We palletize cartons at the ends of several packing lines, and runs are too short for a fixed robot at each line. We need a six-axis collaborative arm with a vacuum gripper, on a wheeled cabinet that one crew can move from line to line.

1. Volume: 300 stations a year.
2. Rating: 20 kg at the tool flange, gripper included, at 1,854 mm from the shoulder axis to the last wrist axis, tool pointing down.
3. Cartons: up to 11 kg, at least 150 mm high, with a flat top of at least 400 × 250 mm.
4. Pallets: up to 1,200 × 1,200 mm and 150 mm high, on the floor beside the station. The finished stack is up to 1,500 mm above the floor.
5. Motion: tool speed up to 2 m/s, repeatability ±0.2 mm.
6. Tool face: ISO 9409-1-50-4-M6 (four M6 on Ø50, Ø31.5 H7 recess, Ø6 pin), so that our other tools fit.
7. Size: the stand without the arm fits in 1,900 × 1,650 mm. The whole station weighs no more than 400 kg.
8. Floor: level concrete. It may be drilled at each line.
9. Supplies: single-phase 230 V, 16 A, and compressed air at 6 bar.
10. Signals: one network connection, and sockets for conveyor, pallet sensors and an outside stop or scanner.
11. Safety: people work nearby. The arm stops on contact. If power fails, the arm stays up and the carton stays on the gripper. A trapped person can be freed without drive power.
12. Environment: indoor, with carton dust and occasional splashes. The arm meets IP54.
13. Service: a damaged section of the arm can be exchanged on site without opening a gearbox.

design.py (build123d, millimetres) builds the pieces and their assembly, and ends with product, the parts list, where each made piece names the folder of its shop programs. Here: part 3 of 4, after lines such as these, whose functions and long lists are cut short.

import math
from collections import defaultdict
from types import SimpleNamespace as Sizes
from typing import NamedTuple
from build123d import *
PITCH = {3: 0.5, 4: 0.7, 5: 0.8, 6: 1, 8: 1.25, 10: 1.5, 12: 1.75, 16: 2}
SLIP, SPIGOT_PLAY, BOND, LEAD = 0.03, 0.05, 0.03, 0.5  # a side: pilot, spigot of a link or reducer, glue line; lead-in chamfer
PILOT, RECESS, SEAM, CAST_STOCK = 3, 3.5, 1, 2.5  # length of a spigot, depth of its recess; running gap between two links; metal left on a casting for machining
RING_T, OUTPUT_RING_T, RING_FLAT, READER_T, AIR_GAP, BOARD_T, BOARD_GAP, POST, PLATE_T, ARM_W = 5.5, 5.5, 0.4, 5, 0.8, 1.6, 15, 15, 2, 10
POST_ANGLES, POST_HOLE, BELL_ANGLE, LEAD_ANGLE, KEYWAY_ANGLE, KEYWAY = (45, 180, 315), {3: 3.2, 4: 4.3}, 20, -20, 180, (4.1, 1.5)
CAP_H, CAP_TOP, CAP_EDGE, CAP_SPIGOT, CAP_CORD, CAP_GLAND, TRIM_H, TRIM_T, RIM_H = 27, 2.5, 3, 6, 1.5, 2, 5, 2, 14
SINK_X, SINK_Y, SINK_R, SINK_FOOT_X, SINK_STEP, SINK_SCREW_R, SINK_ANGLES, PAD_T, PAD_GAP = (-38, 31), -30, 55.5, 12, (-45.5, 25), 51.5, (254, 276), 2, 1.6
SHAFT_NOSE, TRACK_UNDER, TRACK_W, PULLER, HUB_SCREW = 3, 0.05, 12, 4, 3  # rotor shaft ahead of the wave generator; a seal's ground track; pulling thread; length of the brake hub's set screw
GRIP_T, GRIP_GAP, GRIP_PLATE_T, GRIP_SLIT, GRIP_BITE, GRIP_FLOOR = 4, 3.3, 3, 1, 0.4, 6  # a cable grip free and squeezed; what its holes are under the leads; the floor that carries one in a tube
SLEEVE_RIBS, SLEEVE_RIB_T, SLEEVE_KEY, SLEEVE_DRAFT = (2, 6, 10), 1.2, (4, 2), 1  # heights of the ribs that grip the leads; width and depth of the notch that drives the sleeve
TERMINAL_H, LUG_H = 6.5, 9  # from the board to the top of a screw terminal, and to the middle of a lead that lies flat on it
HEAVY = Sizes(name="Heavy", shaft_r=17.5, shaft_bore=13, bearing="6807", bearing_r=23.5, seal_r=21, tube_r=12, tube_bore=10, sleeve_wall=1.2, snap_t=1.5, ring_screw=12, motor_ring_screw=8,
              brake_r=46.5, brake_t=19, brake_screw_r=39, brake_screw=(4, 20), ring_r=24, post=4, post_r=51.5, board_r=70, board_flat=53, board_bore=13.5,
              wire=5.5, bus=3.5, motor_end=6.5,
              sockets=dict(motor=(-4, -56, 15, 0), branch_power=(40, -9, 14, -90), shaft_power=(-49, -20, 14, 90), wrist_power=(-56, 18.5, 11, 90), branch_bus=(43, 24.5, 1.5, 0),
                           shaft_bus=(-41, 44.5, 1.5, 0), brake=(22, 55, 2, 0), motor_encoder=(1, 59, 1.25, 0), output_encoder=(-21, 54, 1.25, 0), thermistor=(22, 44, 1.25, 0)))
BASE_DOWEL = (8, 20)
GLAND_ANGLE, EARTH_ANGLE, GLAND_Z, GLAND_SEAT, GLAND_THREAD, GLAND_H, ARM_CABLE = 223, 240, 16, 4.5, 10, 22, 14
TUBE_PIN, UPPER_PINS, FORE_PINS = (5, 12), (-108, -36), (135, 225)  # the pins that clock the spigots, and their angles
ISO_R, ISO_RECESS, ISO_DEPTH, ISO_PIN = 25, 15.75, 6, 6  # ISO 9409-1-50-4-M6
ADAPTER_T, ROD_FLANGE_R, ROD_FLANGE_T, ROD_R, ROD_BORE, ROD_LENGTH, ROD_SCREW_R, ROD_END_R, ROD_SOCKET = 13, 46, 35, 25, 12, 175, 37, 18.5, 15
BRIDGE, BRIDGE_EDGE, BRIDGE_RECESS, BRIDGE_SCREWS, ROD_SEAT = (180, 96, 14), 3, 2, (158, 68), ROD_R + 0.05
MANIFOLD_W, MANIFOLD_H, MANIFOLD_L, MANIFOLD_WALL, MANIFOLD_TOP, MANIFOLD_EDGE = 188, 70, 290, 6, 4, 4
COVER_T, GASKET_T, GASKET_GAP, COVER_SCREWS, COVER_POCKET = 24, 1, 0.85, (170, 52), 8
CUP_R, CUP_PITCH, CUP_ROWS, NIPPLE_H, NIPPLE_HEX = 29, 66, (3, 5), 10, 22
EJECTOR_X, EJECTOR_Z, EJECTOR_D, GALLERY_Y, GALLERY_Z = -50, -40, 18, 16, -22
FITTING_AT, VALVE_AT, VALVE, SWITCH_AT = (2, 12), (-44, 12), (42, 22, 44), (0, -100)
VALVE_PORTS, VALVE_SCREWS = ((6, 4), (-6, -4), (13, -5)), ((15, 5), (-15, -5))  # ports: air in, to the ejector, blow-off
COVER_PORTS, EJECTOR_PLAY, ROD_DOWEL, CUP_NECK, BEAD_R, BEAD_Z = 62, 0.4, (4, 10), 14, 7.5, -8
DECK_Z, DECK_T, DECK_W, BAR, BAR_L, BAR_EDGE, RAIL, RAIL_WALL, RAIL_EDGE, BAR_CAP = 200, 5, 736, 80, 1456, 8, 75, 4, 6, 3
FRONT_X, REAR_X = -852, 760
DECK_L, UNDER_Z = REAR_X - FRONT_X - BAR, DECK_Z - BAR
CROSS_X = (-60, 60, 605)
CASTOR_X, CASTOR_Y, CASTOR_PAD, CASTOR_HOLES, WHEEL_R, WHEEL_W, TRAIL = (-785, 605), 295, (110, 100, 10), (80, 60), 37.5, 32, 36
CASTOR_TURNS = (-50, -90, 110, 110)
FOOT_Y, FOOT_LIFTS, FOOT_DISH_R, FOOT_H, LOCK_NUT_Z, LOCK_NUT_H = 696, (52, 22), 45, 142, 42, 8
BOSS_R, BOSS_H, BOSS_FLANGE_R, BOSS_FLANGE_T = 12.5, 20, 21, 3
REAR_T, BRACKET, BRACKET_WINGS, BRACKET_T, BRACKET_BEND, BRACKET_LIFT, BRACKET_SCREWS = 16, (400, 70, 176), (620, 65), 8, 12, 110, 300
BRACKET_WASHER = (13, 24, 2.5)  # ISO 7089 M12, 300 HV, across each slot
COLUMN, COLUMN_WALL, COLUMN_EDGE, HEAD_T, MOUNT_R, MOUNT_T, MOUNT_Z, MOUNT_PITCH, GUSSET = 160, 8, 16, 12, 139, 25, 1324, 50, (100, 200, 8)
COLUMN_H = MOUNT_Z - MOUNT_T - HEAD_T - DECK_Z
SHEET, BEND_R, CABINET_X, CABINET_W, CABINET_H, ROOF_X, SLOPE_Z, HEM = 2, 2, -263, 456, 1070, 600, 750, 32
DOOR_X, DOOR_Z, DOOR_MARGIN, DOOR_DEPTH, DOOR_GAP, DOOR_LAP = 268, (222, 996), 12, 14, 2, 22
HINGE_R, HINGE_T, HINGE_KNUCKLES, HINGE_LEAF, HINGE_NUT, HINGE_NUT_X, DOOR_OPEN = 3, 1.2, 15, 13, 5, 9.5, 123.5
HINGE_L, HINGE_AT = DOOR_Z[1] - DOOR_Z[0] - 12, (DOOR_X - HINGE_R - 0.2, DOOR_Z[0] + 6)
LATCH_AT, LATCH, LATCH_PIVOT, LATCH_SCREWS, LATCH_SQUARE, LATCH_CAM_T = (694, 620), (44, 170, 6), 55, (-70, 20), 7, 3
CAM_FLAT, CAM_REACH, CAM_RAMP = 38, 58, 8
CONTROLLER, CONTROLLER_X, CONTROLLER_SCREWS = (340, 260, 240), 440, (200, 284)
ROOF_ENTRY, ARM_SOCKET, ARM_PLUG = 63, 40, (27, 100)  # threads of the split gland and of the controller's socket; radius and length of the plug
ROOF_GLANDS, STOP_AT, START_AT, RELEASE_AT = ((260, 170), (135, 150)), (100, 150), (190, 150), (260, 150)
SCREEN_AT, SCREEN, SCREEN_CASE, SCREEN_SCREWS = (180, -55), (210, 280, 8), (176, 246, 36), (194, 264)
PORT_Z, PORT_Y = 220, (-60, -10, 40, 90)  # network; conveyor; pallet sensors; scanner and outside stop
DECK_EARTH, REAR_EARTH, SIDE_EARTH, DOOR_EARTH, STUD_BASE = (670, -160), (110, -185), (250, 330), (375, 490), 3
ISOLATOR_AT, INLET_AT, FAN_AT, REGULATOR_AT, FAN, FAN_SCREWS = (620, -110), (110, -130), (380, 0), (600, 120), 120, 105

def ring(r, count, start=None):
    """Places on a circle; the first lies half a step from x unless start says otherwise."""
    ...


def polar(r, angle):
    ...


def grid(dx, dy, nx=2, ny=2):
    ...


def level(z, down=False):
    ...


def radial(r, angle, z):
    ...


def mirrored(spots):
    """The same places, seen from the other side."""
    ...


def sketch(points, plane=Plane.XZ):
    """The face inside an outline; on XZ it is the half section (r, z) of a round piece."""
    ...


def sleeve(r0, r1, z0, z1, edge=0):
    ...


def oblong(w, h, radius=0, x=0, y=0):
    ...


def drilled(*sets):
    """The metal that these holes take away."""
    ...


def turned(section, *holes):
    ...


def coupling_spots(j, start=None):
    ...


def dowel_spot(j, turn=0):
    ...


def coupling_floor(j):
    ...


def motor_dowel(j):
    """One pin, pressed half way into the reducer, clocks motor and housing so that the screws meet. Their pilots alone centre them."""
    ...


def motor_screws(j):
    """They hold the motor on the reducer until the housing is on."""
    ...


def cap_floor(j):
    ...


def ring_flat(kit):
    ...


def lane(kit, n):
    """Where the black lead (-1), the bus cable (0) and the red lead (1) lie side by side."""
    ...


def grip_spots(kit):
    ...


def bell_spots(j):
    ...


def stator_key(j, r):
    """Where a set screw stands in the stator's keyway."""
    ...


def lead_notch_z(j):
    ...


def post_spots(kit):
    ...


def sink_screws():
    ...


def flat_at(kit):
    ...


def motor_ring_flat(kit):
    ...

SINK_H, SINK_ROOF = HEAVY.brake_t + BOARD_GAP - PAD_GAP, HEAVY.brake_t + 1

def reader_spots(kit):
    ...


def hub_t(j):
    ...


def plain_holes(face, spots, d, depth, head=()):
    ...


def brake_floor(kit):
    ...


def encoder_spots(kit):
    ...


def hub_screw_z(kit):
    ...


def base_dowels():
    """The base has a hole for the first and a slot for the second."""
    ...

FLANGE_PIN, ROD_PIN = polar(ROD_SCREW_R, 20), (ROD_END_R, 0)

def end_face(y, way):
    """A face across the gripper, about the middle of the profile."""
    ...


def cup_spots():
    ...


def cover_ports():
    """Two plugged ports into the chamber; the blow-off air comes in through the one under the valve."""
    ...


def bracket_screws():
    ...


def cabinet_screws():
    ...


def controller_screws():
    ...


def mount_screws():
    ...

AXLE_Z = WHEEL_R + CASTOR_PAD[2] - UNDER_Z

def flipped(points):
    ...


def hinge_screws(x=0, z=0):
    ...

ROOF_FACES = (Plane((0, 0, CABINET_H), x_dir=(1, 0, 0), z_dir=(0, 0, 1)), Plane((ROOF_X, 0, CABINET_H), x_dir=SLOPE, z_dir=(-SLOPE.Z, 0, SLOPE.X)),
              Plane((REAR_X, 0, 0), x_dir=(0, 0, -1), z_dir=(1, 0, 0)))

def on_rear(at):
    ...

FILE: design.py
def make_latch_body():
    """About its spindle, on the door's outer face at z = 0."""
    w, h, t = LATCH
    with BuildPart() as body:
        extrude(sketch(oblong(w, h, w / 2 - 0.5, y=-LATCH_PIVOT), Plane.XY), t, dir=(0, 0, 1))
        revolve(sketch(sleeve(0, 10.8, -17, 0)), Axis.Z)
        add(drilled(plain_holes(level(t), [(0, 0)], 10.1, 24), plain_holes(level(0, True), [(0, LATCH_PIVOT - dz) for dz in LATCH_SCREWS], 4, t - 0.8)), mode=Mode.SUBTRACT)
        with Locations((0, -LATCH_PIVOT - 62, t)):
            Cylinder(8, 3)
    return body.part


LATCH_CAM_Z = -(DOOR_DEPTH + DOOR_GAP + SHEET + 0.1)


def make_latch_handle():
    t = LATCH[2] + 0.1
    with BuildPart() as handle:
        extrude(sketch(oblong(22, 112, 9, y=-44), level(t)), 6, dir=(0, 0, 1))
        revolve(sketch([(0, LATCH_CAM_Z), (9, LATCH_CAM_Z), (9, -17.1), (5, -17.1), (5, t), (0, t)]), Axis.Z)
        extrude(sketch(oblong(LATCH_SQUARE, LATCH_SQUARE), level(LATCH_CAM_Z)), LATCH_CAM_T - 0.3, dir=(0, 0, -1))
        add(drilled(plain_holes(level(LATCH_CAM_Z - LATCH_CAM_T, True), [(0, 0)], 5, 12)), mode=Mode.SUBTRACT)
    return handle.part


def make_latch_cam():
    """Its bent tip reaches behind the frame while the free seal still holds the door 6 out, and draws it in."""
    top, under = LATCH_CAM_Z, LATCH_CAM_Z - LATCH_CAM_T
    with BuildPart() as cam:
        extrude(sketch([(-10, top), (CAM_FLAT, top, -6), (CAM_REACH, top - CAM_RAMP), (CAM_REACH, under - CAM_RAMP), (CAM_FLAT, under, -3), (-10, under)]), 9, both=True)
        extrude(sketch(oblong(CAM_REACH + 10, 18, 6, x=CAM_REACH / 2 - 5), level(top)), CAM_RAMP + LATCH_CAM_T, dir=(0, 0, -1), mode=Mode.INTERSECT)
        extrude(sketch(oblong(LATCH_SQUARE + 0.1, LATCH_SQUARE + 0.1), level(LATCH_CAM_Z)), LATCH_CAM_T, dir=(0, 0, -1), mode=Mode.SUBTRACT)
    return cam.part


def make_controller():
    """Supplies, safety relay, brake resistor and computer in one case"""
    w, d, h = CONTROLLER
    with BuildPart() as case:
        extrude(sketch(oblong(w, d, 6), Plane.XY), h, dir=(0, 0, 1))
        extrude(sketch(oblong(CONTROLLER_SCREWS[0] + 30, CONTROLLER_SCREWS[1] + 22, 5), Plane.XY), 3, dir=(0, 0, 1))
        add(drilled(plain_holes(level(3), grid(*CONTROLLER_SCREWS), 6, 3)), mode=Mode.SUBTRACT)
        with Locations(*[(x, y, h) for x, y in CONTROLLER_SOCKETS[1:]]):
            Cylinder(11, 24)
        with Locations((*CONTROLLER_SOCKETS[0], h)):
            Cylinder(ARM_SOCKET / 2, ARM_SOCKET)
        with BuildSketch(Plane.YZ.offset(w / 2)):
            with Locations(*[(y, PORT_Z) for y in PORT_Y]):
                Circle(8)
        extrude(amount=12)
    return case.part


CONTROLLER_SOCKETS = ((-130, 50), (50, 100), (130, -90), (130, 0), (90, 100), (130, 100), (70, -45))  # arm, stop button, mains, fan, start button, brake release, screen


def make_gland():
    """Its halves close round the arm cable after the plug has gone through the roof; they are drawn as one"""
    r, bore = ROOF_ENTRY / 2, ARM_CABLE / 2
    return turned([(bore, -12), (r, -12, LEAD), (r, 0), (r + 4.5, 0), (r + 4.5, 8, 2), (14, 8), (14, 16, -4), (bore, 16)])


def make_arm_plug():
    (r, length), socket = ARM_PLUG, ARM_SOCKET / 2
    return turned([(socket, 0, LEAD), (r, 0, 1), (r, 30, 1), (r - 3, 30), (r - 3, length - 25), (r - 8, length - 20), (r - 8, length, 3), (0, length), (0, socket), (socket, socket)])


def make_hose_bush():
    return turned([(7, -10, -1), (10, -10, LEAD), (10, 0), (13, 0), (13, 6, -2), (7, 6, -3)])


def make_stop_button():
    return turned([(0, -45), (9.5, -45), (9.5, -12), (11, -12), (11, 0), (15, 0), (15, 8), (9, 8), (9, 16), (20, 18), (20, 28, -6), (0, 30)])


def make_panel_button():
    return turned([(0, -45), (9.5, -45), (9.5, -12), (11, -12), (11, 0), (15, 0), (15, 10, 1), (12, 10), (12, 8), (0, 8)])


def make_panel_socket():
    return turned([(0, -25), (9.5, -25), (9.5, -12), (11, -12), (11, 0), (14, 0), (14, 4, 1), (10, 4), (10, 14), (7, 14), (7, 3), (0, 3)])


def make_screen():
    with BuildPart() as screen:
        extrude(sketch(oblong(*SCREEN[:2], 6), Plane.XY), SCREEN[2], dir=(0, 0, 1))
        extrude(sketch(oblong(*SCREEN_CASE[:2], 3), Plane.XY), SCREEN_CASE[2], dir=(0, 0, -1))
        extrude(sketch(oblong(SCREEN[0] - 50, SCREEN[1] - 50, 1), level(SCREEN[2])), 1, dir=(0, 0, -1), mode=Mode.SUBTRACT)
        add(drilled(plain_holes(level(0, True), grid(*SCREEN_SCREWS), 4, SCREEN[2] - 1)), mode=Mode.SUBTRACT)
    return screen.part


def make_isolator():
    with BuildPart() as switch:
        revolve(sketch([(0, -45), (9.5, -45), (9.5, -12), (11, -12), (11, 0), (24, 0), (24, 8, 2), (0, 8)]), Axis.Z)
        extrude(sketch(oblong(42, 10, 4), level(8)), 16, dir=(0, 0, 1))
    return switch.part


def make_inlet():
    return turned([(0, -30), (9.5, -30), (9.5, -12), (11, -12), (11, 0), (15, 0), (15, 14, 1), (9, 14), (9, 3), (0, 3)])


def make_fan():
    """Frame and hub; the impeller, which turns behind the slots, isn't drawn"""
    with BuildPart() as fan:
        extrude(sketch(oblong(FAN, FAN, 6), Plane.XY), 25, dir=(0, 0, -1))
        revolve(sketch(sleeve(22, FAN / 2 - 3, -25, 0)), Axis.Z, mode=Mode.SUBTRACT)
        with PolarLocations(FAN / 4, 4, 45):
            with Locations((0, 0, -23.5)):
                Box(FAN / 2, 5, 3)
        add(drilled(plain_holes(level(0), grid(FAN_SCREWS, FAN_SCREWS), 4, 12)), mode=Mode.SUBTRACT)
    return fan.part


def make_regulator():
    """Filter bowl down (+x), the outlet through the wall behind it."""
    with BuildPart() as unit:
        extrude(sketch(oblong(56, 50, 5), Plane.XY), 50, dir=(0, 0, 1))
        for r, length in ((19, 105), (15, -70)):
            with BuildSketch(Plane.YZ):
                with Locations((0, 26)):
                    Circle(r)
            extrude(amount=length)
        revolve(sketch(sleeve(0, 8.5, -16, 0)), Axis.Z)
        with BuildSketch(Plane.XZ):
            with Locations((0, 26)):
                Circle(7)
        extrude(amount=-50)
        add(drilled(plain_holes(level(0, True), grid(40, 0, 2, 1), 4, 10)), mode=Mode.SUBTRACT)
    return unit.part


# ================================================================ where everything goes, and in which order
places, bodies, bought, joins, joints, couples, cables = defaultdict(list), defaultdict(list), {}, [], [], [], []
UP, DOWN, FLIP = (0, 0, 1), (0, 0, -1), Rot(180, 0, 0)
WHITE, BLACK, BRIGHT = "#f2f2f0 paint", "#1c1c1e paint", "anodised aluminium"


def put(piece, place, body):
    places[piece].append(place)
    bodies[body].append(f"{piece}-{len(places[piece])}")
    return bodies[body][-1]


def copies(piece, shape):
    return [place * shape for place in places[piece]]


def point(frame, x=0, y=0, z=0):
    return tuple((frame * Pos(x, y, z)).position)


def toward(frame, way=UP):
    return tuple(Vector(point(frame, *way)) - frame.position)


def step(names, frame, way, travel, **more):
    """These copies come from that way, in that frame."""
    return {"put": [names] if isinstance(names, str) else list(names), "from": toward(frame, way), "travel": travel, **more}


def grouped(name, steps, frame, way, travel):
    return [{"group": name, "steps": steps}, step("@" + name, frame, way, travel)]


def screws(thread, length, frame, spots, body, head="cap", travel=0, finish="blackened steel"):
    """Screws whose heads bear on the frame's plane, and the step that puts them in."""
    kind, standard = {"cap": ("Screw", "ISO4762"), "button": ("Button screw", "ISO7380"), "countersunk": ("Countersunk screw", "ISO10642"),
                      "hexagon": ("Bolt", "ISO4017"), "set": ("Plug screw", "ISO4026")}[head]
    bought[f"{kind} M{thread}x{length}"] = {"bought": f"{standard} M{thread}x{length}", "finish": finish}
    return step([put(f"{kind} M{thread}x{length}", frame * Pos(*at), body) for at in spots], frame, UP, travel or length + 12)


def dowel(size, frame, spot, body, tight_in, way=DOWN):
    """A pin half in each piece, shut in between two blind holes; it is pressed into the one named."""
    bought[f"Dowel {size[0]}x{size[1]}"] = {"bought": f"ISO2338 {size[0]}x{size[1]}"}
    pin = put(f"Dowel {size[0]}x{size[1]}", frame * Pos(*spot, -size[1] / 2), body)
    joins.append([pin, tight_in, "press"])
    return step(pin, frame, way, size[1])


def cross_pins(faces, frame, body, tube):
    """faces: on the tube's outside."""
    return [dowel(TUBE_PIN, frame * face.offset(-TUBE_PIN[1] / 2).location, (0, 0), body, tube, UP) for face in faces]

def thread(d, z0, z1, male, spots=((0, 0),), pitch=0):
    return [{"male": male, "d": d, "pitch": pitch or PITCH[d], "from": [x, y, z0], "to": [x, y, z1]} for x, y in spots]


def standoffs(d, length, frame, spots, body):
    name = f"Standoff M{d}x{length}"
    bought[name] = {"bought": f"hexagon standoff M{d} x {length}, male and female", "material": "brass C360", "finish": "brass",
                    "threads": thread(d, 0, -6, True) + thread(d, length, length - min(length - 1, 8), False)}
    return step([put(name, frame * Pos(*at), body) for at in spots], frame, UP, 10)


def join(how, first, *others):
    joins.extend([first, other, how] for other in others)


def earth_stud(frame, panel, body):
    """Welded on and masked from the coat. Its nut clamps the ring lugs of the earth leads, which aren't drawn"""
    stud = put("Earth stud", frame, body)
    join("weld", panel, stud)
    return [step(stud, frame, UP, 15), step(put("Earth nut", frame * Pos(0, 0, STUD_BASE), body), frame, UP, 15)]


def hinge(name, on, moves, frame, **more):
    joints.append({"name": name, "type": "hinge", "on": on, "moves": moves, "at": point(frame), "axis": toward(frame), **more})


def wire(d, finish, *route, radius=0):
    """A lead along straight runs between (body, point) corners, bent at each corner."""
    through, ends = [], [Vector(p) for _, p in route]
    for k, (body, _) in enumerate(route):
        a, b = (ends[k] - ends[k - 1]) if k else None, (ends[k + 1] - ends[k]) if k + 1 < len(ends) else None
        if a is None or b is None or a.get_angle(b) < 8:
            through.append([body, tuple(ends[k]), tuple((b or a).normalized())])
            continue
        back = min((radius or 3.6 * d) * math.tan(math.radians(a.get_angle(b)) / 2), a.length * (0.95 if k == 1 else 0.49), b.length * (0.95 if k == len(ends) - 2 else 0.49))
        through += [[body, tuple(ends[k] - a.normalized() * back), tuple(a.normalized())], [body, tuple(ends[k] + b.normalized() * back), tuple(b.normalized())]]
    cables.append({"d": d, "finish": finish, "through": through})


def on(body, frame, *points):
    return [(body, point(frame, *p)) for p in points]


def pin_at(socket, k=0):
    """k pitches from a socket's middle."""
    x, y, pitch, angle = socket
    return x + polar(k * pitch, angle)[0], y + polar(k * pitch, angle)[1]


def cable_grip(j, face, body):
    """A slit pad round the three leads, screwed down on this face."""
    return [step(put(f"{j.name} cable grip", face * Pos(0, 0, (GRIP_GAP - GRIP_T) / 2), body), face, UP, 15),
            step(put(f"{j.kit.name} grip plate", face * Pos(0, 0, GRIP_GAP), body), face, UP, 15),
            screws(3, 12, face * Pos(0, 0, GRIP_GAP + GRIP_PLATE_T), grip_spots(j.kit), body, "button")]


def fit_joint(name, j, case, out, housed, driven, span, housing_moves=False, link_last=False):
    """One joint: case is its housing's frame, on the body housed; out is its output's, on the body driven.
    link_last: the link is screwed to the closed joint; otherwise the joint is built on it."""
    k, size, kit, rotor = j.kit, j.name, j.kit.name, name + " rotor"
    twist = sum(span) / 2 * (1 if housing_moves else -1)  # the output shaft is set so that the leads lie straight in the middle of the range
    core = case * Rot(0, 0, twist)
    z = lambda height, frame=case: frame * Pos(0, 0, height)
    housing = put(f"{size} housing", case, housed)

    flange, tube = put(f"{size} output flange", out, driven), put(f"{size} output shaft", core, driven)
    spline, flexspline = put(f"{size} circular spline", case, housed), put(f"{size} flexspline", out, driven)
    join("glue", flange, tube)
    output = grouped(name + " output", [step(flange, out, UP, 10), step(tube, out, UP, 30), dowel(j.dowel, out, dowel_spot(j), driven, flange),
                                        step(put(f"{size} dust seal", z(3.7, out), driven), out, UP, 20, in_place="opened"),
                                        step(put(f"{size} glide ring", out, driven), out, UP, 20, in_place="opened")], out, UP, 20)
    if not link_last:
        output.append(screws(*j.coupling[:2], z(coupling_floor(j), out), coupling_spots(j), driven))
    reducer = [step([spline, flexspline], out, UP, 10), dowel(j.motor_pin, z(j.gear_z), motor_dowel(j), housed, spline, UP)]
    output += [*grouped(name + " reducer", reducer, out, UP, j.plate_z),
               screws(*j.hub[:2], z(j.flange_t + hub_t(j), out), ring(j.hub_r, j.hub[2]), driven, travel=j.gear_length + 20)]

    motor_case, seal, stator = put(f"{size} motor case", case, housed), put(f"{kit} lip seal", z(j.gear_z - 3.8), housed), put(f"{size} stator", z(j.stack_z), housed)
    shaft, magnets, wave = put(f"{size} rotor shaft", case, rotor), put(f"{size} rotor", z(j.stack_z), rotor), put(f"{size} wave generator", case, rotor)
    front, rear = ([put(f"{kit} inner ring", z(h), rotor), put(f"{kit} outer ring", z(h), housed)] for h in (j.bearing_z, j.fixed_z))
    brake, disc, hub = (put(piece, z(j.brake_z), body) for piece, body in ((f"{j.brake} brake", housed), (f"{j.brake} brake disc", rotor), (f"{kit} brake hub", rotor)))
    motor_ring, snap_ring = put(f"{kit} motor encoder ring", z(j.encoder_z + 1), rotor), put(f"{kit} snap ring", z(j.brake_z), rotor)
    nose_ring = put(f"{kit} nose ring", z(j.wave_z - k.snap_t) * Rot(0, 0, 7.5), rotor)
    hub_screw, motor_ring_screw = (screws(3, length, case * radial(flat + length, 0, height).location, [(0, 0)], rotor, "set") for length, flat, height in
                                   ((HUB_SCREW, flat_at(k), j.brake_z + hub_screw_z(k)), (k.motor_ring_screw, motor_ring_flat(k), j.encoder_z + 1 + RING_T / 2)))
    bore_seal = put(f"{kit} bore seal", z(j.nose_z), rotor)  # the two seals keep the reducer's grease from motor, brake and encoders
    join("press", motor_case, seal, stator)  # the stator goes in first, with the case at 150 C
    join("snap", snap_ring, shaft)
    join("snap", nose_ring, shaft)
    join("press", shaft, front[0], rear[0], bore_seal, wave)
    join("glue", shaft, magnets)
    depth = j.bell_z - j.gear_z + 15
    motor = [step(motor_case, case, UP, 10), step(stator, case, UP, depth), screws(4, 8, case * stator_key(j, j.stator_r - KEYWAY[1] + 8).location, [(0, 0)], housed, "set"),
             step(seal, case, UP, depth), step(put(f"{kit} wave washer", z(j.washer_z - 0.1), housed), case, UP, depth),
             *grouped(rotor, [step(shaft, case, UP, 10), step(magnets, case, UP, depth + 30), step(front, case, DOWN, 50), step(bore_seal, case, DOWN, 10)], case, UP, depth + 30),
             step(put(f"{size} end bell", z(j.bell_z), housed), case, UP, 45), screws(*j.bell_screw, z(j.brake_z), bell_spots(j), housed),
             step(rear, case, UP, 50), step(snap_ring, case, UP, 30), step(wave, case, DOWN, 35), step(nose_ring, case, DOWN, 10),
             step(hub, case, UP, 30), hub_screw, step([brake, disc], case, UP, 30),
             screws(*k.brake_screw, z(j.brake_z + brake_floor(k)), ring(k.brake_screw_r, 3, 0), housed), step(motor_ring, case, UP, 10), motor_ring_screw,
             step(put(f"{kit} motor encoder", z(j.encoder_z), housed), case, UP, 10), screws(3, 10, z(j.encoder_z + 5), encoder_spots(k), housed),
             standoffs(k.post, k.brake_t + BOARD_GAP, z(j.brake_z), post_spots(k), housed)]
    if k is HEAVY:
        bridge, thermal_pad = put("Heat bridge", z(j.brake_z), housed), put("Thermal pad", z(j.brake_z + SINK_H), housed)
        join("glue", bridge, thermal_pad)
        motor += [step(bridge, case, UP, 40), screws(3, 30, z(j.brake_z + SINK_STEP[1]), sink_screws(), housed), step(thermal_pad, case, UP, 10)]
    output += [*grouped(name + " motor", motor, case, UP, j.plate_z - j.nose_z + 10), screws(3, 12, z(j.seat_z - 0.24), motor_screws(j), housed, "countersunk")]

    output_ring, reader = put(f"{kit} output encoder ring", z(j.ring_z, core), driven), put(f"{kit} output encoder", z(j.plate_z), housed)
    ring_screw = screws(3, k.ring_screw, core * radial(ring_flat(k) + k.ring_screw, 0, j.ring_z + OUTPUT_RING_T / 2).location, [(0, 0)], driven, "set")
    top = z(j.plate_z + PLATE_T)
    closing = [screws(*j.mount[:2], z(j.web_z), ring(j.mount_r, j.mount[2]), housed, travel=j.length - j.seat_z + 25),
               step(put(f"{kit} drive board", z(j.board_z), housed), case, UP, 40), standoffs(k.post, POST, z(j.board_z + BOARD_T), post_spots(k), housed),
               *grouped(name + " ring", [step(output_ring, case, UP, 10), ring_screw], case, UP, 20),
               *grouped(name + " encoder", [step(put(f"{kit} cable plate", z(j.plate_z), housed), case, UP, 10), step(put(f"{kit} support ring", z(j.plate_z), housed), case, DOWN, 10),
                                            step(reader, case, DOWN, 10), screws(3, 6, top, reader_spots(k), housed, "button")], case, UP, 20),
               screws(k.post, 8, top, post_spots(k), housed, "button")]
    # The leads are threaded through the bare shaft; the sleeve's halves close round them above it and go in with them, and the grip takes them with 2 mm of slack.
    halves = [put(f"{size} cable sleeve", core * Rot(0, 0, turn), driven) for turn in (0, 180)]
    capping = [*grouped(name + " sleeve", [step(half, core, (way, 0, 0), 10) for half, way in zip(halves, (1, -1))], case, UP, j.shaft_end + 15),
               *cable_grip(j, top, housed), step(put(f"{size} trim ring", z(j.length), housed), case, UP, 20),
               *grouped(name + " cap", [step(put(f"{size} cap", z(j.length), housed), case, UP, 10),
                                        step(put(f"{size} cap seal", z(j.length - 0.6), housed), case, DOWN, 10, in_place="opened")], case, UP, 30),
               screws(*j.cap_screw[:2], z(j.length + cap_floor(j)), ring(j.cap_screw_r, j.cap_screw[2]), housed)]

    hinge(name, *((driven, housed) if housing_moves else (housed, driven)), z(j.flange_t + hub_t(j) / 2), range=span)
    hinge(rotor, housed, rotor, z(j.stack_z))
    couples.append({"follows": rotor, "drive": name, "ratio": j.ratio if housing_moves else -j.ratio, "between": [wave, flexspline], "unit": True})

    # The leads rise between motor and housing on the branch side, and come down on their sockets from under the cap.
    riser, pad, crest = j.case_r + k.wire + 2.5, j.board_z + BOARD_T, j.length + CAP_H - CAP_TOP - 4
    turned_case, low = case * Rot(0, 0, LEAD_ANGLE), lead_notch_z(j) + j.lead / 2 + 0.3
    for n, colour in zip((-1, 0, 1), ("yellow", "blue", "brown")):
        side, (x, y) = -n * (j.lead + 0.2), pin_at(k.sockets["motor"], n)
        wire(j.lead, colour + " rubber", *on(housed, turned_case, (j.stator_r - 2, side, low), (riser, side, low), (riser, side, crest)), *on(housed, case, (x, y, crest), (x, y, pad + k.motor_end)))
    for socket, angle, r, start, over in (("brake", 14, k.brake_r, j.brake_z + k.brake_t / 2, crest - 9), ("motor_encoder", 23, k.ring_r + 10, j.encoder_z + 5, crest - 6)):
        x, y = pin_at(k.sockets[socket])
        wire(2, "grey rubber", *on(housed, case * Rot(0, 0, angle), (r, 0, start), (riser, 0, start), (riser, 0, over)), *on(housed, case, (x, y, over), (x, y, pad)))
    (x, y), start, inner = pin_at(k.sockets["thermistor"]), low + j.lead / 2 + 0.8, riser - j.lead / 2 - 0.8
    wire(1.2, "white rubber", *on(housed, turned_case, (j.stator_r - 3, 0, start), (inner, 0, start), (inner, 0, crest - 11)), *on(housed, case, (x, y, crest - 11), (x, y, pad)))
    x, y = pin_at(k.sockets["output_encoder"])
    wire(1.5, "white rubber", *on(housed, case, (*polar(k.ring_r + 4, math.degrees(math.atan2(y, x))), j.plate_z - 2.5), (x, y, j.plate_z - 2.5), (x, y, pad)))

    def by_branch(n):
        """From the board down to the branch's axis."""
        (x, y), side = pin_at(k.sockets["branch_power" if n else "branch_bus"], n / 2), -lane(k, n)
        start = [(x, y, pad + LUG_H), (riser, side, pad + LUG_H)] if n else [(x, y, pad), (x, y, crest), (riser, side, crest)]
        return on(housed, case, *start, (riser, side, j.branch_z))

    def by_shaft(n, outlet="shaft_power"):
        """From the board through the grip, and twisting down the sleeve to its ribs. The bus cable crosses over the 48 V leads, whose lugs are angled."""
        (x, y), side, high = pin_at(k.sockets[outlet if n else "shaft_bus"], n / 2), lane(j.through, n), crest - 3 if n else crest + 1.5
        start, end = j.plate_z - 25, SLEEVE_RIBS[-1] + 15
        helix = [(housed if part < 0.5 else driven, point(case * Rot(0, 0, twist * part), 0, side, start + (end - start) * part)) for part in (0, 1 / 3, 2 / 3, 1)]
        return on(housed, case, (x, y, pad + TERMINAL_H * abs(n)), (x, y, high), (0, side, high)) + helix

    return Sizes(housing=housing, output=output, closing=closing, capping=capping, core=core, by_branch=by_branch, by_shaft=by_shaft,
                 drive={"joint": name, "by": [stator, magnets], "rated": round(0.8 * j.ratio * j.torque[0]), "peak": j.peak, "speed": j.speed, "brake": True})


def fit_stand():
    world, mid = Location(), UNDER_Z + RAIL / 2
    across, along = Plane((0, 0, 0), x_dir=DOWN, z_dir=(0, 1, 0)).location, Plane((0, 0, 0), x_dir=DOWN, z_dir=(1, 0, 0)).location
    deck = put("Deck plate", Pos(0, 0, DECK_Z - DECK_T), "frame")
    rails = [put("Rail", Pos(REAR_X - (DECK_L + REAR_T) / 2, way * (DECK_W - RAIL) / 2, mid) * along, "frame") for way in (-1, 1)]
    members = [put("Cross member", Pos(x, 0, mid) * across, "frame") for x in CROSS_X]
    bar_x = FRONT_X + BAR / 2
    bar, rear = put("Front bar", Pos(bar_x, 0, UNDER_Z + BAR / 2) * across, "frame"), put("Rear plate", Pos(REAR_X - REAR_T, 0, mid) * along, "frame")
    caps = [put("Bar cap", Pos(bar_x, y, UNDER_Z + BAR / 2) * across, "frame") for y in (-BAR_L / 2, BAR_L / 2 - BAR_CAP)]
    castors = [Pos(x, way * CASTOR_Y, UNDER_Z - CASTOR_PAD[2]) for x in CASTOR_X for way in (-1, 1)]
    pads = [put("Castor pad", at, "frame") for at in castors]
    bosses = [put("Foot boss", Pos(bar_x, way * FOOT_Y, UNDER_Z - BOSS_FLANGE_T), "frame") for way in (-1, 1)]
    column, head = put("Column", Pos(0, 0, DECK_Z + COLUMN_H / 2) * Rot(0, 0, 0), "frame"), put("Column head", Pos(0, 0, DECK_Z + COLUMN_H), "frame")
    gussets = [put("Gusset", Rot(0, 0, 90 * n) * Pos(COLUMN / 2, GUSSET[2] / 2, DECK_Z) * Rot(90, 0, 0), "frame") for n in range(4)]
    for rail, own in zip(rails, (pads[::2], pads[1::2])):  # MAG fillet welds
        join("weld", rail, *members, bar, rear, deck, *own)
    join("weld", bar, *caps, *bosses, *pads[:2])
    join("weld", deck, *members, column, *gussets)
    join("weld", column, head, *gussets)
    steps = [step(rails[0], world, UP, 10), step(members, world, (0, 1, 0), 50), step(rails[1], world, (0, 1, 0), 50), step(bar, world, (-1, 0, 0), 50), step(rear, world, (1, 0, 0), 50),
             step(caps[0], world, (0, -1, 0), 30), step(caps[1], world, (0, 1, 0), 30), step(deck, world, UP, 50), step(pads + bosses, world, DOWN, 30),
             step(column, world, UP, 50), step(gussets, world, UP, 50), step(head, world, UP, 30)]
    deck_earth = Pos(*DECK_EARTH, DECK_Z)
    steps += earth_stud(deck_earth, deck, "frame")

    for n, (at, turn) in enumerate(zip(castors, CASTOR_TURNS), 1):
        swivel = at * Rot(0, 0, turn)
        axle = swivel * Pos(TRAIL, 0, AXLE_Z) * Rot(90, 0, 0)
        steps += [step([put("Castor plate", at, "frame"), put("Castor fork", swivel, f"castor {n}"), put("Castor wheel", axle, f"wheel {n}")], world, DOWN, 30)]
        for x, y in grid(*CASTOR_HOLES):  # these go in beside the fork, and take a spanner
            steps.append({"put": screws(8, 12, at * Pos(x, y, -4) * FLIP, [(0, 0)], "frame", "hexagon")["put"], "path": [[0, 0, -13], [x, y, 0], [0, 0, -120]]})
        hinge(f"castor {n}", "frame", f"castor {n}", swivel * Pos(0, 0, -15))
        hinge(f"wheel {n}", f"castor {n}", f"wheel {n}", axle)
    # Feet and floor bracket are drawn up for wheeling, with the arm folded. For work they go down and are locked, and four M10 anchors, which belong to the site, are drilled and set through the bracket.
    # Of J1's peak the feet's pads take 860 N m or more, and the rest is 1.3 kN on each pair of anchors; without them the station would slew.
    # A foot goes on for two turns after it meets the floor and lifts the front castors; its range ends at the floor
    for n, (way, lift) in enumerate(zip((-1, 1), FOOT_LIFTS), 1):
        at, foot, nut, per_mm = Pos(bar_x, way * FOOT_Y, lift), f"foot {n}", f"lock nut {n}", 360 / PITCH[16]
        steps += grouped(foot, [step(put("Levelling foot", at, foot), world, UP, 10), step(put("Lock nut", at * Pos(0, 0, LOCK_NUT_Z) * Rot(0, 0, 30), nut), world, UP, 110)], world, DOWN, 90)
        joints.append({"name": foot, "type": "screw", "on": "frame", "moves": foot, "at": point(at, z=UNDER_Z - lift), "axis": DOWN, "pitch": PITCH[16], "range": [0, per_mm * lift]})
        joints.append({"name": nut, "type": "screw", "on": foot, "moves": nut, "at": point(at, z=LOCK_NUT_Z), "axis": UP, "pitch": PITCH[16],
                       "range": [0, per_mm * (UNDER_Z - BOSS_FLANGE_T - LOCK_NUT_Z - LOCK_NUT_H)], "after": {foot: per_mm * lift}})

    bracket = put("Floor bracket", Plane.YZ.offset(REAR_X).location * Pos(0, BRACKET_LIFT), "floor bracket")
    slotted = Pos(REAR_X + BRACKET_T, 0, mid) * along
    washers = [put("Washer M12", slotted * Pos(*at), "frame") for at in bracket_screws()]
    clamp = screws(12, 25, slotted * Pos(0, 0, BRACKET_WASHER[2]), bracket_screws(), "frame")
    steps += [step(bracket, world, (1, 0, 0), 30), step(washers, slotted, UP, 15), clamp]
    joints.append({"name": "floor bracket", "type": "slide", "on": "frame", "moves": "floor bracket", "at": (REAR_X, 0, mid), "axis": DOWN, "range": [0, BRACKET_LIFT],
                   "holds_by": [washers[0], bracket]})

    controller = Pos(CONTROLLER_X, 0, DECK_Z)
    steps += [step(put("Controller", controller, "frame"), world, UP, 50), screws(5, 8, Pos(0, 0, DECK_Z + 3), controller_screws(), "frame")]

    floor, side_y = Pos(0, 0, DECK_Z), CABINET_W / 2
    facing = lambda y: Plane((0, y, DECK_Z), x_dir=(-1, 0, 0), z_dir=(0, 1, 0)).location
    door_side, roof = put("Door side", facing(-side_y), "frame"), put("Roof", floor, "frame")
    plain_side = put("Plain side", Plane((0, side_y, DECK_Z), x_dir=(1, 0, 0), z_dir=(0, -1, 0)).location, "frame")
    pin = Pos(HINGE_AT[0], -side_y - HINGE_R, DECK_Z + HINGE_AT[1])
    door_at = facing(-side_y - DOOR_GAP - DOOR_DEPTH)
    door, leaves, seal = put("Door", door_at, "door"), [put("Fixed leaf", pin, "frame"), put("Door leaf", pin, "door")], put("Door seal", door_at, "door")
    join("weld", door_side, roof, plain_side)  # TIG corner seams, ground smooth
    join("weld", roof, plain_side)
    join("weld", door, leaves[1])  # spot welds
    join("glue", door, seal)
    latch = Plane((LATCH_AT[0], -side_y - DOOR_GAP - DOOR_DEPTH, DECK_Z + LATCH_AT[1] + LATCH_PIVOT), x_dir=(1, 0, 0), z_dir=(0, -1, 0)).location
    latch_parts = [put("Latch body", latch, "door"), put("Latch handle", latch, "latch")]
    weld_nuts = [put("Weld nut", Pos(*at, DECK_Z + SHEET), "frame") for at in cabinet_screws()]
    joins.extend([nut, side, "weld"] for nut, side in zip(weld_nuts, (door_side, plain_side) * 3))  # projection welds
    side_earth, door_earth = (panel * Pos(-x, z, SHEET) for panel, (x, z) in ((facing(-side_y), SIDE_EARTH), (door_at, DOOR_EARTH)))
    cabinet = [step(door_side, world, UP, 10), step(weld_nuts[::2], world, UP, 20), *earth_stud(side_earth, door_side, "frame"), step(roof, world, (0, 1, 0), 500),
               *grouped("plain side", [step(plain_side, world, UP, 10), step(weld_nuts[1::2], world, UP, 20)], world, (0, 1, 0), 50)]
    hung = [step(door, world, UP, 10), *earth_stud(door_earth, door, "door"), step(leaves, world, (0, 1, 0), 30), step(seal, world, (0, 1, 0), 30), step(latch_parts, latch, UP, 40),
            screws(4, 6, latch * Pos(0, 0, -SHEET) * FLIP, [(0, LATCH_PIVOT - dz) for dz in LATCH_SCREWS], "door", "button"), step(put("Latch cam", latch, "latch"), latch, DOWN, 10),
            screws(5, 10, latch * Pos(0, 0, LATCH_CAM_Z - LATCH_CAM_T) * FLIP, [(0, 0)], "latch", "button")]
    hinge("door", "frame", "door", pin * Pos(0, 0, HINGE_L / 2) * FLIP, range=[0, DOOR_OPEN], after={"latch": 90})
    hinge("latch", "door", "latch", latch * FLIP, range=[0, 90], holds_by=latch_parts)

    top, slope, back = (floor * face.location for face in ROOF_FACES)
    glands = [top * Pos(*at) for at in ROOF_GLANDS]
    stop, isolator, inlet = slope * Pos(*STOP_AT), back * Pos(*on_rear(ISOLATOR_AT)), back * Pos(*on_rear(INLET_AT))
    fan, regulator = back * Pos(*on_rear(FAN_AT)), back * Pos(*on_rear(REGULATOR_AT))
    rear_earth = back * Pos(*on_rear(REAR_EARTH), -SHEET) * FLIP
    cabinet += earth_stud(rear_earth, roof, "frame")
    start, release, screen = (slope * Pos(*at) for at in (START_AT, RELEASE_AT, SCREEN_AT))
    ports = [back * Pos(*on_rear((PORT_Z, y))) for y in PORT_Y]
    controls = [("Stop button", stop), ("Start button", start), ("Release button", release), ("Isolator", isolator), ("Mains inlet", inlet),
                ("Network socket", ports[0]), *[("Signal socket", port) for port in ports[1:]]]
    ring_nut = put("Large gland nut", glands[0] * Pos(0, 0, -SHEET) * FLIP, "frame")
    join("weld", roof, ring_nut)
    cabinet.append(step(ring_nut, world, DOWN, 50))
    for piece, at, nut in (("Hose bush", glands[1], "Gland nut"), *[(*control, "Panel nut") for control in controls]):
        cabinet += [step(put(piece, at, "frame"), at, UP, 50), step(put(nut, at * Pos(0, 0, -SHEET) * FLIP, "frame"), at, DOWN, 50)]
    cabinet += [step(put("Touch screen", screen, "frame"), screen, UP, 50), screws(4, 8, screen * Pos(0, 0, -SHEET) * FLIP, grid(*SCREEN_SCREWS), "frame", "button"),
                step(put("Fan", fan * Pos(0, 0, -SHEET), "frame"), fan, DOWN, 30), screws(4, 10, fan, grid(FAN_SCREWS, FAN_SCREWS), "frame", "button"),
                step(put("Filter regulator", regulator, "frame"), regulator, UP, 30), screws(4, 10, regulator * Pos(0, 0, -SHEET) * FLIP, grid(40, 0, 2, 1), "frame", "button")]
    cabinet += [{"group": "door", "steps": hung}, {"put": ["@door"], "path": [[-30, 0, 0], [0, -50, 0]]},
                {"put": screws(4, 8, facing(SHEET - side_y), flipped(hinge_screws(*HINGE_AT)), "frame", "button")["put"], "path": [[0, 100, 0], [0, 0, -CABINET_H]]}]
    steps += [*grouped("cabinet", cabinet, world, UP, 1150), screws(6, 12, Pos(0, 0, DECK_Z - DECK_T) * FLIP, mirrored(cabinet_screws()), "frame", travel=100)]

    mount = put("Mounting plate", Pos(0, 0, MOUNT_Z - MOUNT_T), "frame")
    steps += [step(mount, world, UP, 30), screws(12, 25, Pos(0, 0, MOUNT_Z - 13), mount_screws(), "frame"),
              *[dowel(BASE_DOWEL, Pos(0, 0, MOUNT_Z), at, "frame", mount, UP) for at in base_dowels()]]

    stop_in, mains, fan_out, start_in, release_in, screen_in = ((x, y, CONTROLLER[2] + 12) for x, y in CONTROLLER_SOCKETS[1:])
    lifted = lambda p, h: (*p[:2], p[2] + h)
    wire(10, "black rubber", *on("frame", inlet, (0, 0, -30), (0, 0, -80), (INLET_AT[0] - ISOLATOR_AT[0] + 110, 0, -80)), *on("frame", isolator, (110, -4, -130), (4, -4, -130), (4, -4, -45)))
    wire(10, "black rubber", *on("frame", isolator, (-4, 4, -45), (-4, 4, -190)), *on("frame", controller, lifted(mains, 100), mains))
    lug, earth = STUD_BASE + 1, "#b5c800 rubber"
    wire(4, earth, *on("frame", inlet, (0, -6, -30), (0, -6, -50)), *on("frame", rear_earth, (0, -22, 45), (0, -22, lug), (0, -5, lug)))
    wire(4, earth, *on("frame", rear_earth, (5, 0, lug), (40, 0, lug + 8)), *on("frame", deck_earth, (45, -8, lug + 12), (5, 0, lug)))
    # The door's lead rises beside the hinge in a slack S, clear of the opening's edge, and twists as the door swings.
    wire(4, earth, *on("frame", side_earth, (-5, 0, lug), (-70, 0, lug + 4), (-70, 55, 55)), *on("door", door_earth, (55, -55, 71), (55, 0, lug + 4), (5, 0, lug)), radius=30)
    for at, depth, socket, colour in ((stop, 45, stop_in, "yellow"), (start, 45, start_in, "grey"), (release, 45, release_in, "grey"), (screen, SCREEN_CASE[2], screen_in, "grey")):
        wire(6, colour + " rubber", *on("frame", at, (0, 0, -depth), (0, 0, -110)), *on("frame", controller, lifted(socket, 300), socket))
    for port, y in zip(ports, PORT_Y):
        wire(6, "grey rubber", *on("frame", port, (0, 0, -25)), *on("frame", controller, (CONTROLLER[0] / 2 + 12, y, PORT_Z)))
    wire(4, "black rubber", *on("frame", fan, (0, 0, -SHEET - 25), (0, 0, -190)), *on("frame", controller, fan_out))
    # The arm's plug goes in through the roof when the arm stands, and is screwed home through the door.
    plug = controller * Pos(*CONTROLLER_SOCKETS[0], CONTROLLER[2])
    across = tuple(glands[0].position - plug.position)[:2]
    plugging = [{"put": [put("Arm plug", plug, "frame")], "path": [[0, 0, ARM_SOCKET], [*across, 0], [0, 0, CABINET_H - CONTROLLER[2]]]}, step(put("Gland", glands[0], "frame"), world, UP, 20)]
    return Sizes(steps=steps, plugging=plugging, glands=glands, regulator=regulator, plug=plug, door_stop=[seal, door_side], door_open=[door, door_side],
                 bracket_stop=[bracket, clamp["put"][0]])


def fit_gripper(face, body):
    """face: the tool flange's face, z toward the arm."""
    hub = face * Pos(0, 0, -ADAPTER_T)
    rod_at = hub * Pos(0, 0, ROD_SOCKET - ROD_FLANGE_T)
    top = rod_at * Pos(0, 0, BRIDGE_RECESS - ROD_LENGTH - BRIDGE[2])
    adapter, under = put("Adapter", face, body), top * Pos(0, 0, -MANIFOLD_H)
    ends = {way: top * Pos(0, way * (MANIFOLD_L / 2 + GASKET_GAP)) for way in (1, -1)}
    head = [step(put("Manifold", top, body), top, UP, 10)]
    for way, cover in ((-1, "Exhaust cover"), (1, "Supply cover")):
        gasket = put("Gasket", top * Pos(0, way * (MANIFOLD_L + GASKET_GAP) / 2 + GASKET_T / 2) * Rot(90, 0, 0), body)
        head += [step(gasket, top, (0, way, 0), 20), step(put(cover, ends[way], body), top, (0, way, 0), 20),
                 screws(5, 25, ends[way] * end_face(way * (COVER_T - COVER_POCKET), way).location, grid(*COVER_SCREWS), body, finish="zinc steel")]
        if way < 0:
            head.append(step(put("Ejector", top * Pos(EJECTOR_X, 0, EJECTOR_Z) * Rot(-90, 0, 0), body), top, (0, 1, 0), MANIFOLD_L + 20))
    fitting, valve, switch = ends[1] * Pos(*FITTING_AT), ends[1] * Pos(*VALVE_AT), top * Pos(*SWITCH_AT)
    nipples = [put("Nipple", under * Pos(*at), body) for at in cup_spots()]
    cups = [put("Cup", under * Pos(*at, -NIPPLE_H), body) for at in cup_spots()]
    joins.extend([cup, nipple, "snap"] for cup, nipple in zip(cups, nipples))
    silencer = ends[-1] * Pos(EJECTOR_X, -COVER_T, EJECTOR_Z) * Rot(90, 0, 0)
    head += [step(put("Silencer", silencer, body), top, (0, -1, 0), 20),
             screws(10, 10, ends[1] * Pos(-MANIFOLD_W / 2, GALLERY_Y, GALLERY_Z) * Rot(0, -90, 0), [(0, 0)], body, "set"),
             screws(10, 10, ends[1] * end_face(COVER_T - 0.5, 1).location, cover_ports(), body, "set"),
             step([put("Hose fitting", fitting, body), put("Valve", valve, body), put("Vacuum switch", switch, body)], top, UP, 20),
             screws(3, 25, valve * Pos(0, 0, 19), VALVE_SCREWS, body, travel=55), step(nipples, top, DOWN, 20), step(cups, top, DOWN, 25)]
    rod, rod_flange, bridge = put("Rod", rod_at, body), put("Rod flange", hub, body), put("Bridge plate", top, body)
    steps = [*grouped("adapter", [step(adapter, face, UP, 10), dowel((ISO_PIN, 12), face, (ISO_R, 0), body, adapter, UP)], face, DOWN, 20),
             screws(6, 12, hub * Pos(0, 0, PILOT + 6.5) * FLIP, ring(ISO_R, 4), body),
             *grouped("rod", [step(rod, face, UP, 10), dowel(ROD_DOWEL, rod_at, ROD_PIN, body, rod, UP), step(rod_flange, face, UP, 25),
                              screws(6, 25, hub * Pos(0, 0, PILOT - 9), ring(ROD_END_R, 4), body), dowel(ROD_DOWEL, hub * Pos(0, 0, PILOT), FLANGE_PIN, body, rod_flange, UP)], face, DOWN, 20),
             screws(6, 30, hub * Pos(0, 0, 17 - ROD_FLANGE_T) * FLIP, ring(ROD_SCREW_R, 4, 0), body, travel=50),
             *grouped("bridge", [step(bridge, face, UP, 10), dowel(ROD_DOWEL, rod_at * Pos(0, 0, -ROD_LENGTH), ROD_PIN, body, bridge, UP)], face, DOWN, 20),
             screws(6, 16, top * Pos(0, 0, 6.5) * FLIP, ring(ROD_END_R, 4), body), *grouped("gripper", head, face, DOWN, 60),
             screws(6, 16, top * Pos(0, 0, BRIDGE[2] - 6.5), grid(*BRIDGE_SCREWS), body)]
    return Sizes(steps=steps, top=top, under=under, fitting=fitting, valve=valve, switch=switch, silencer=silencer)
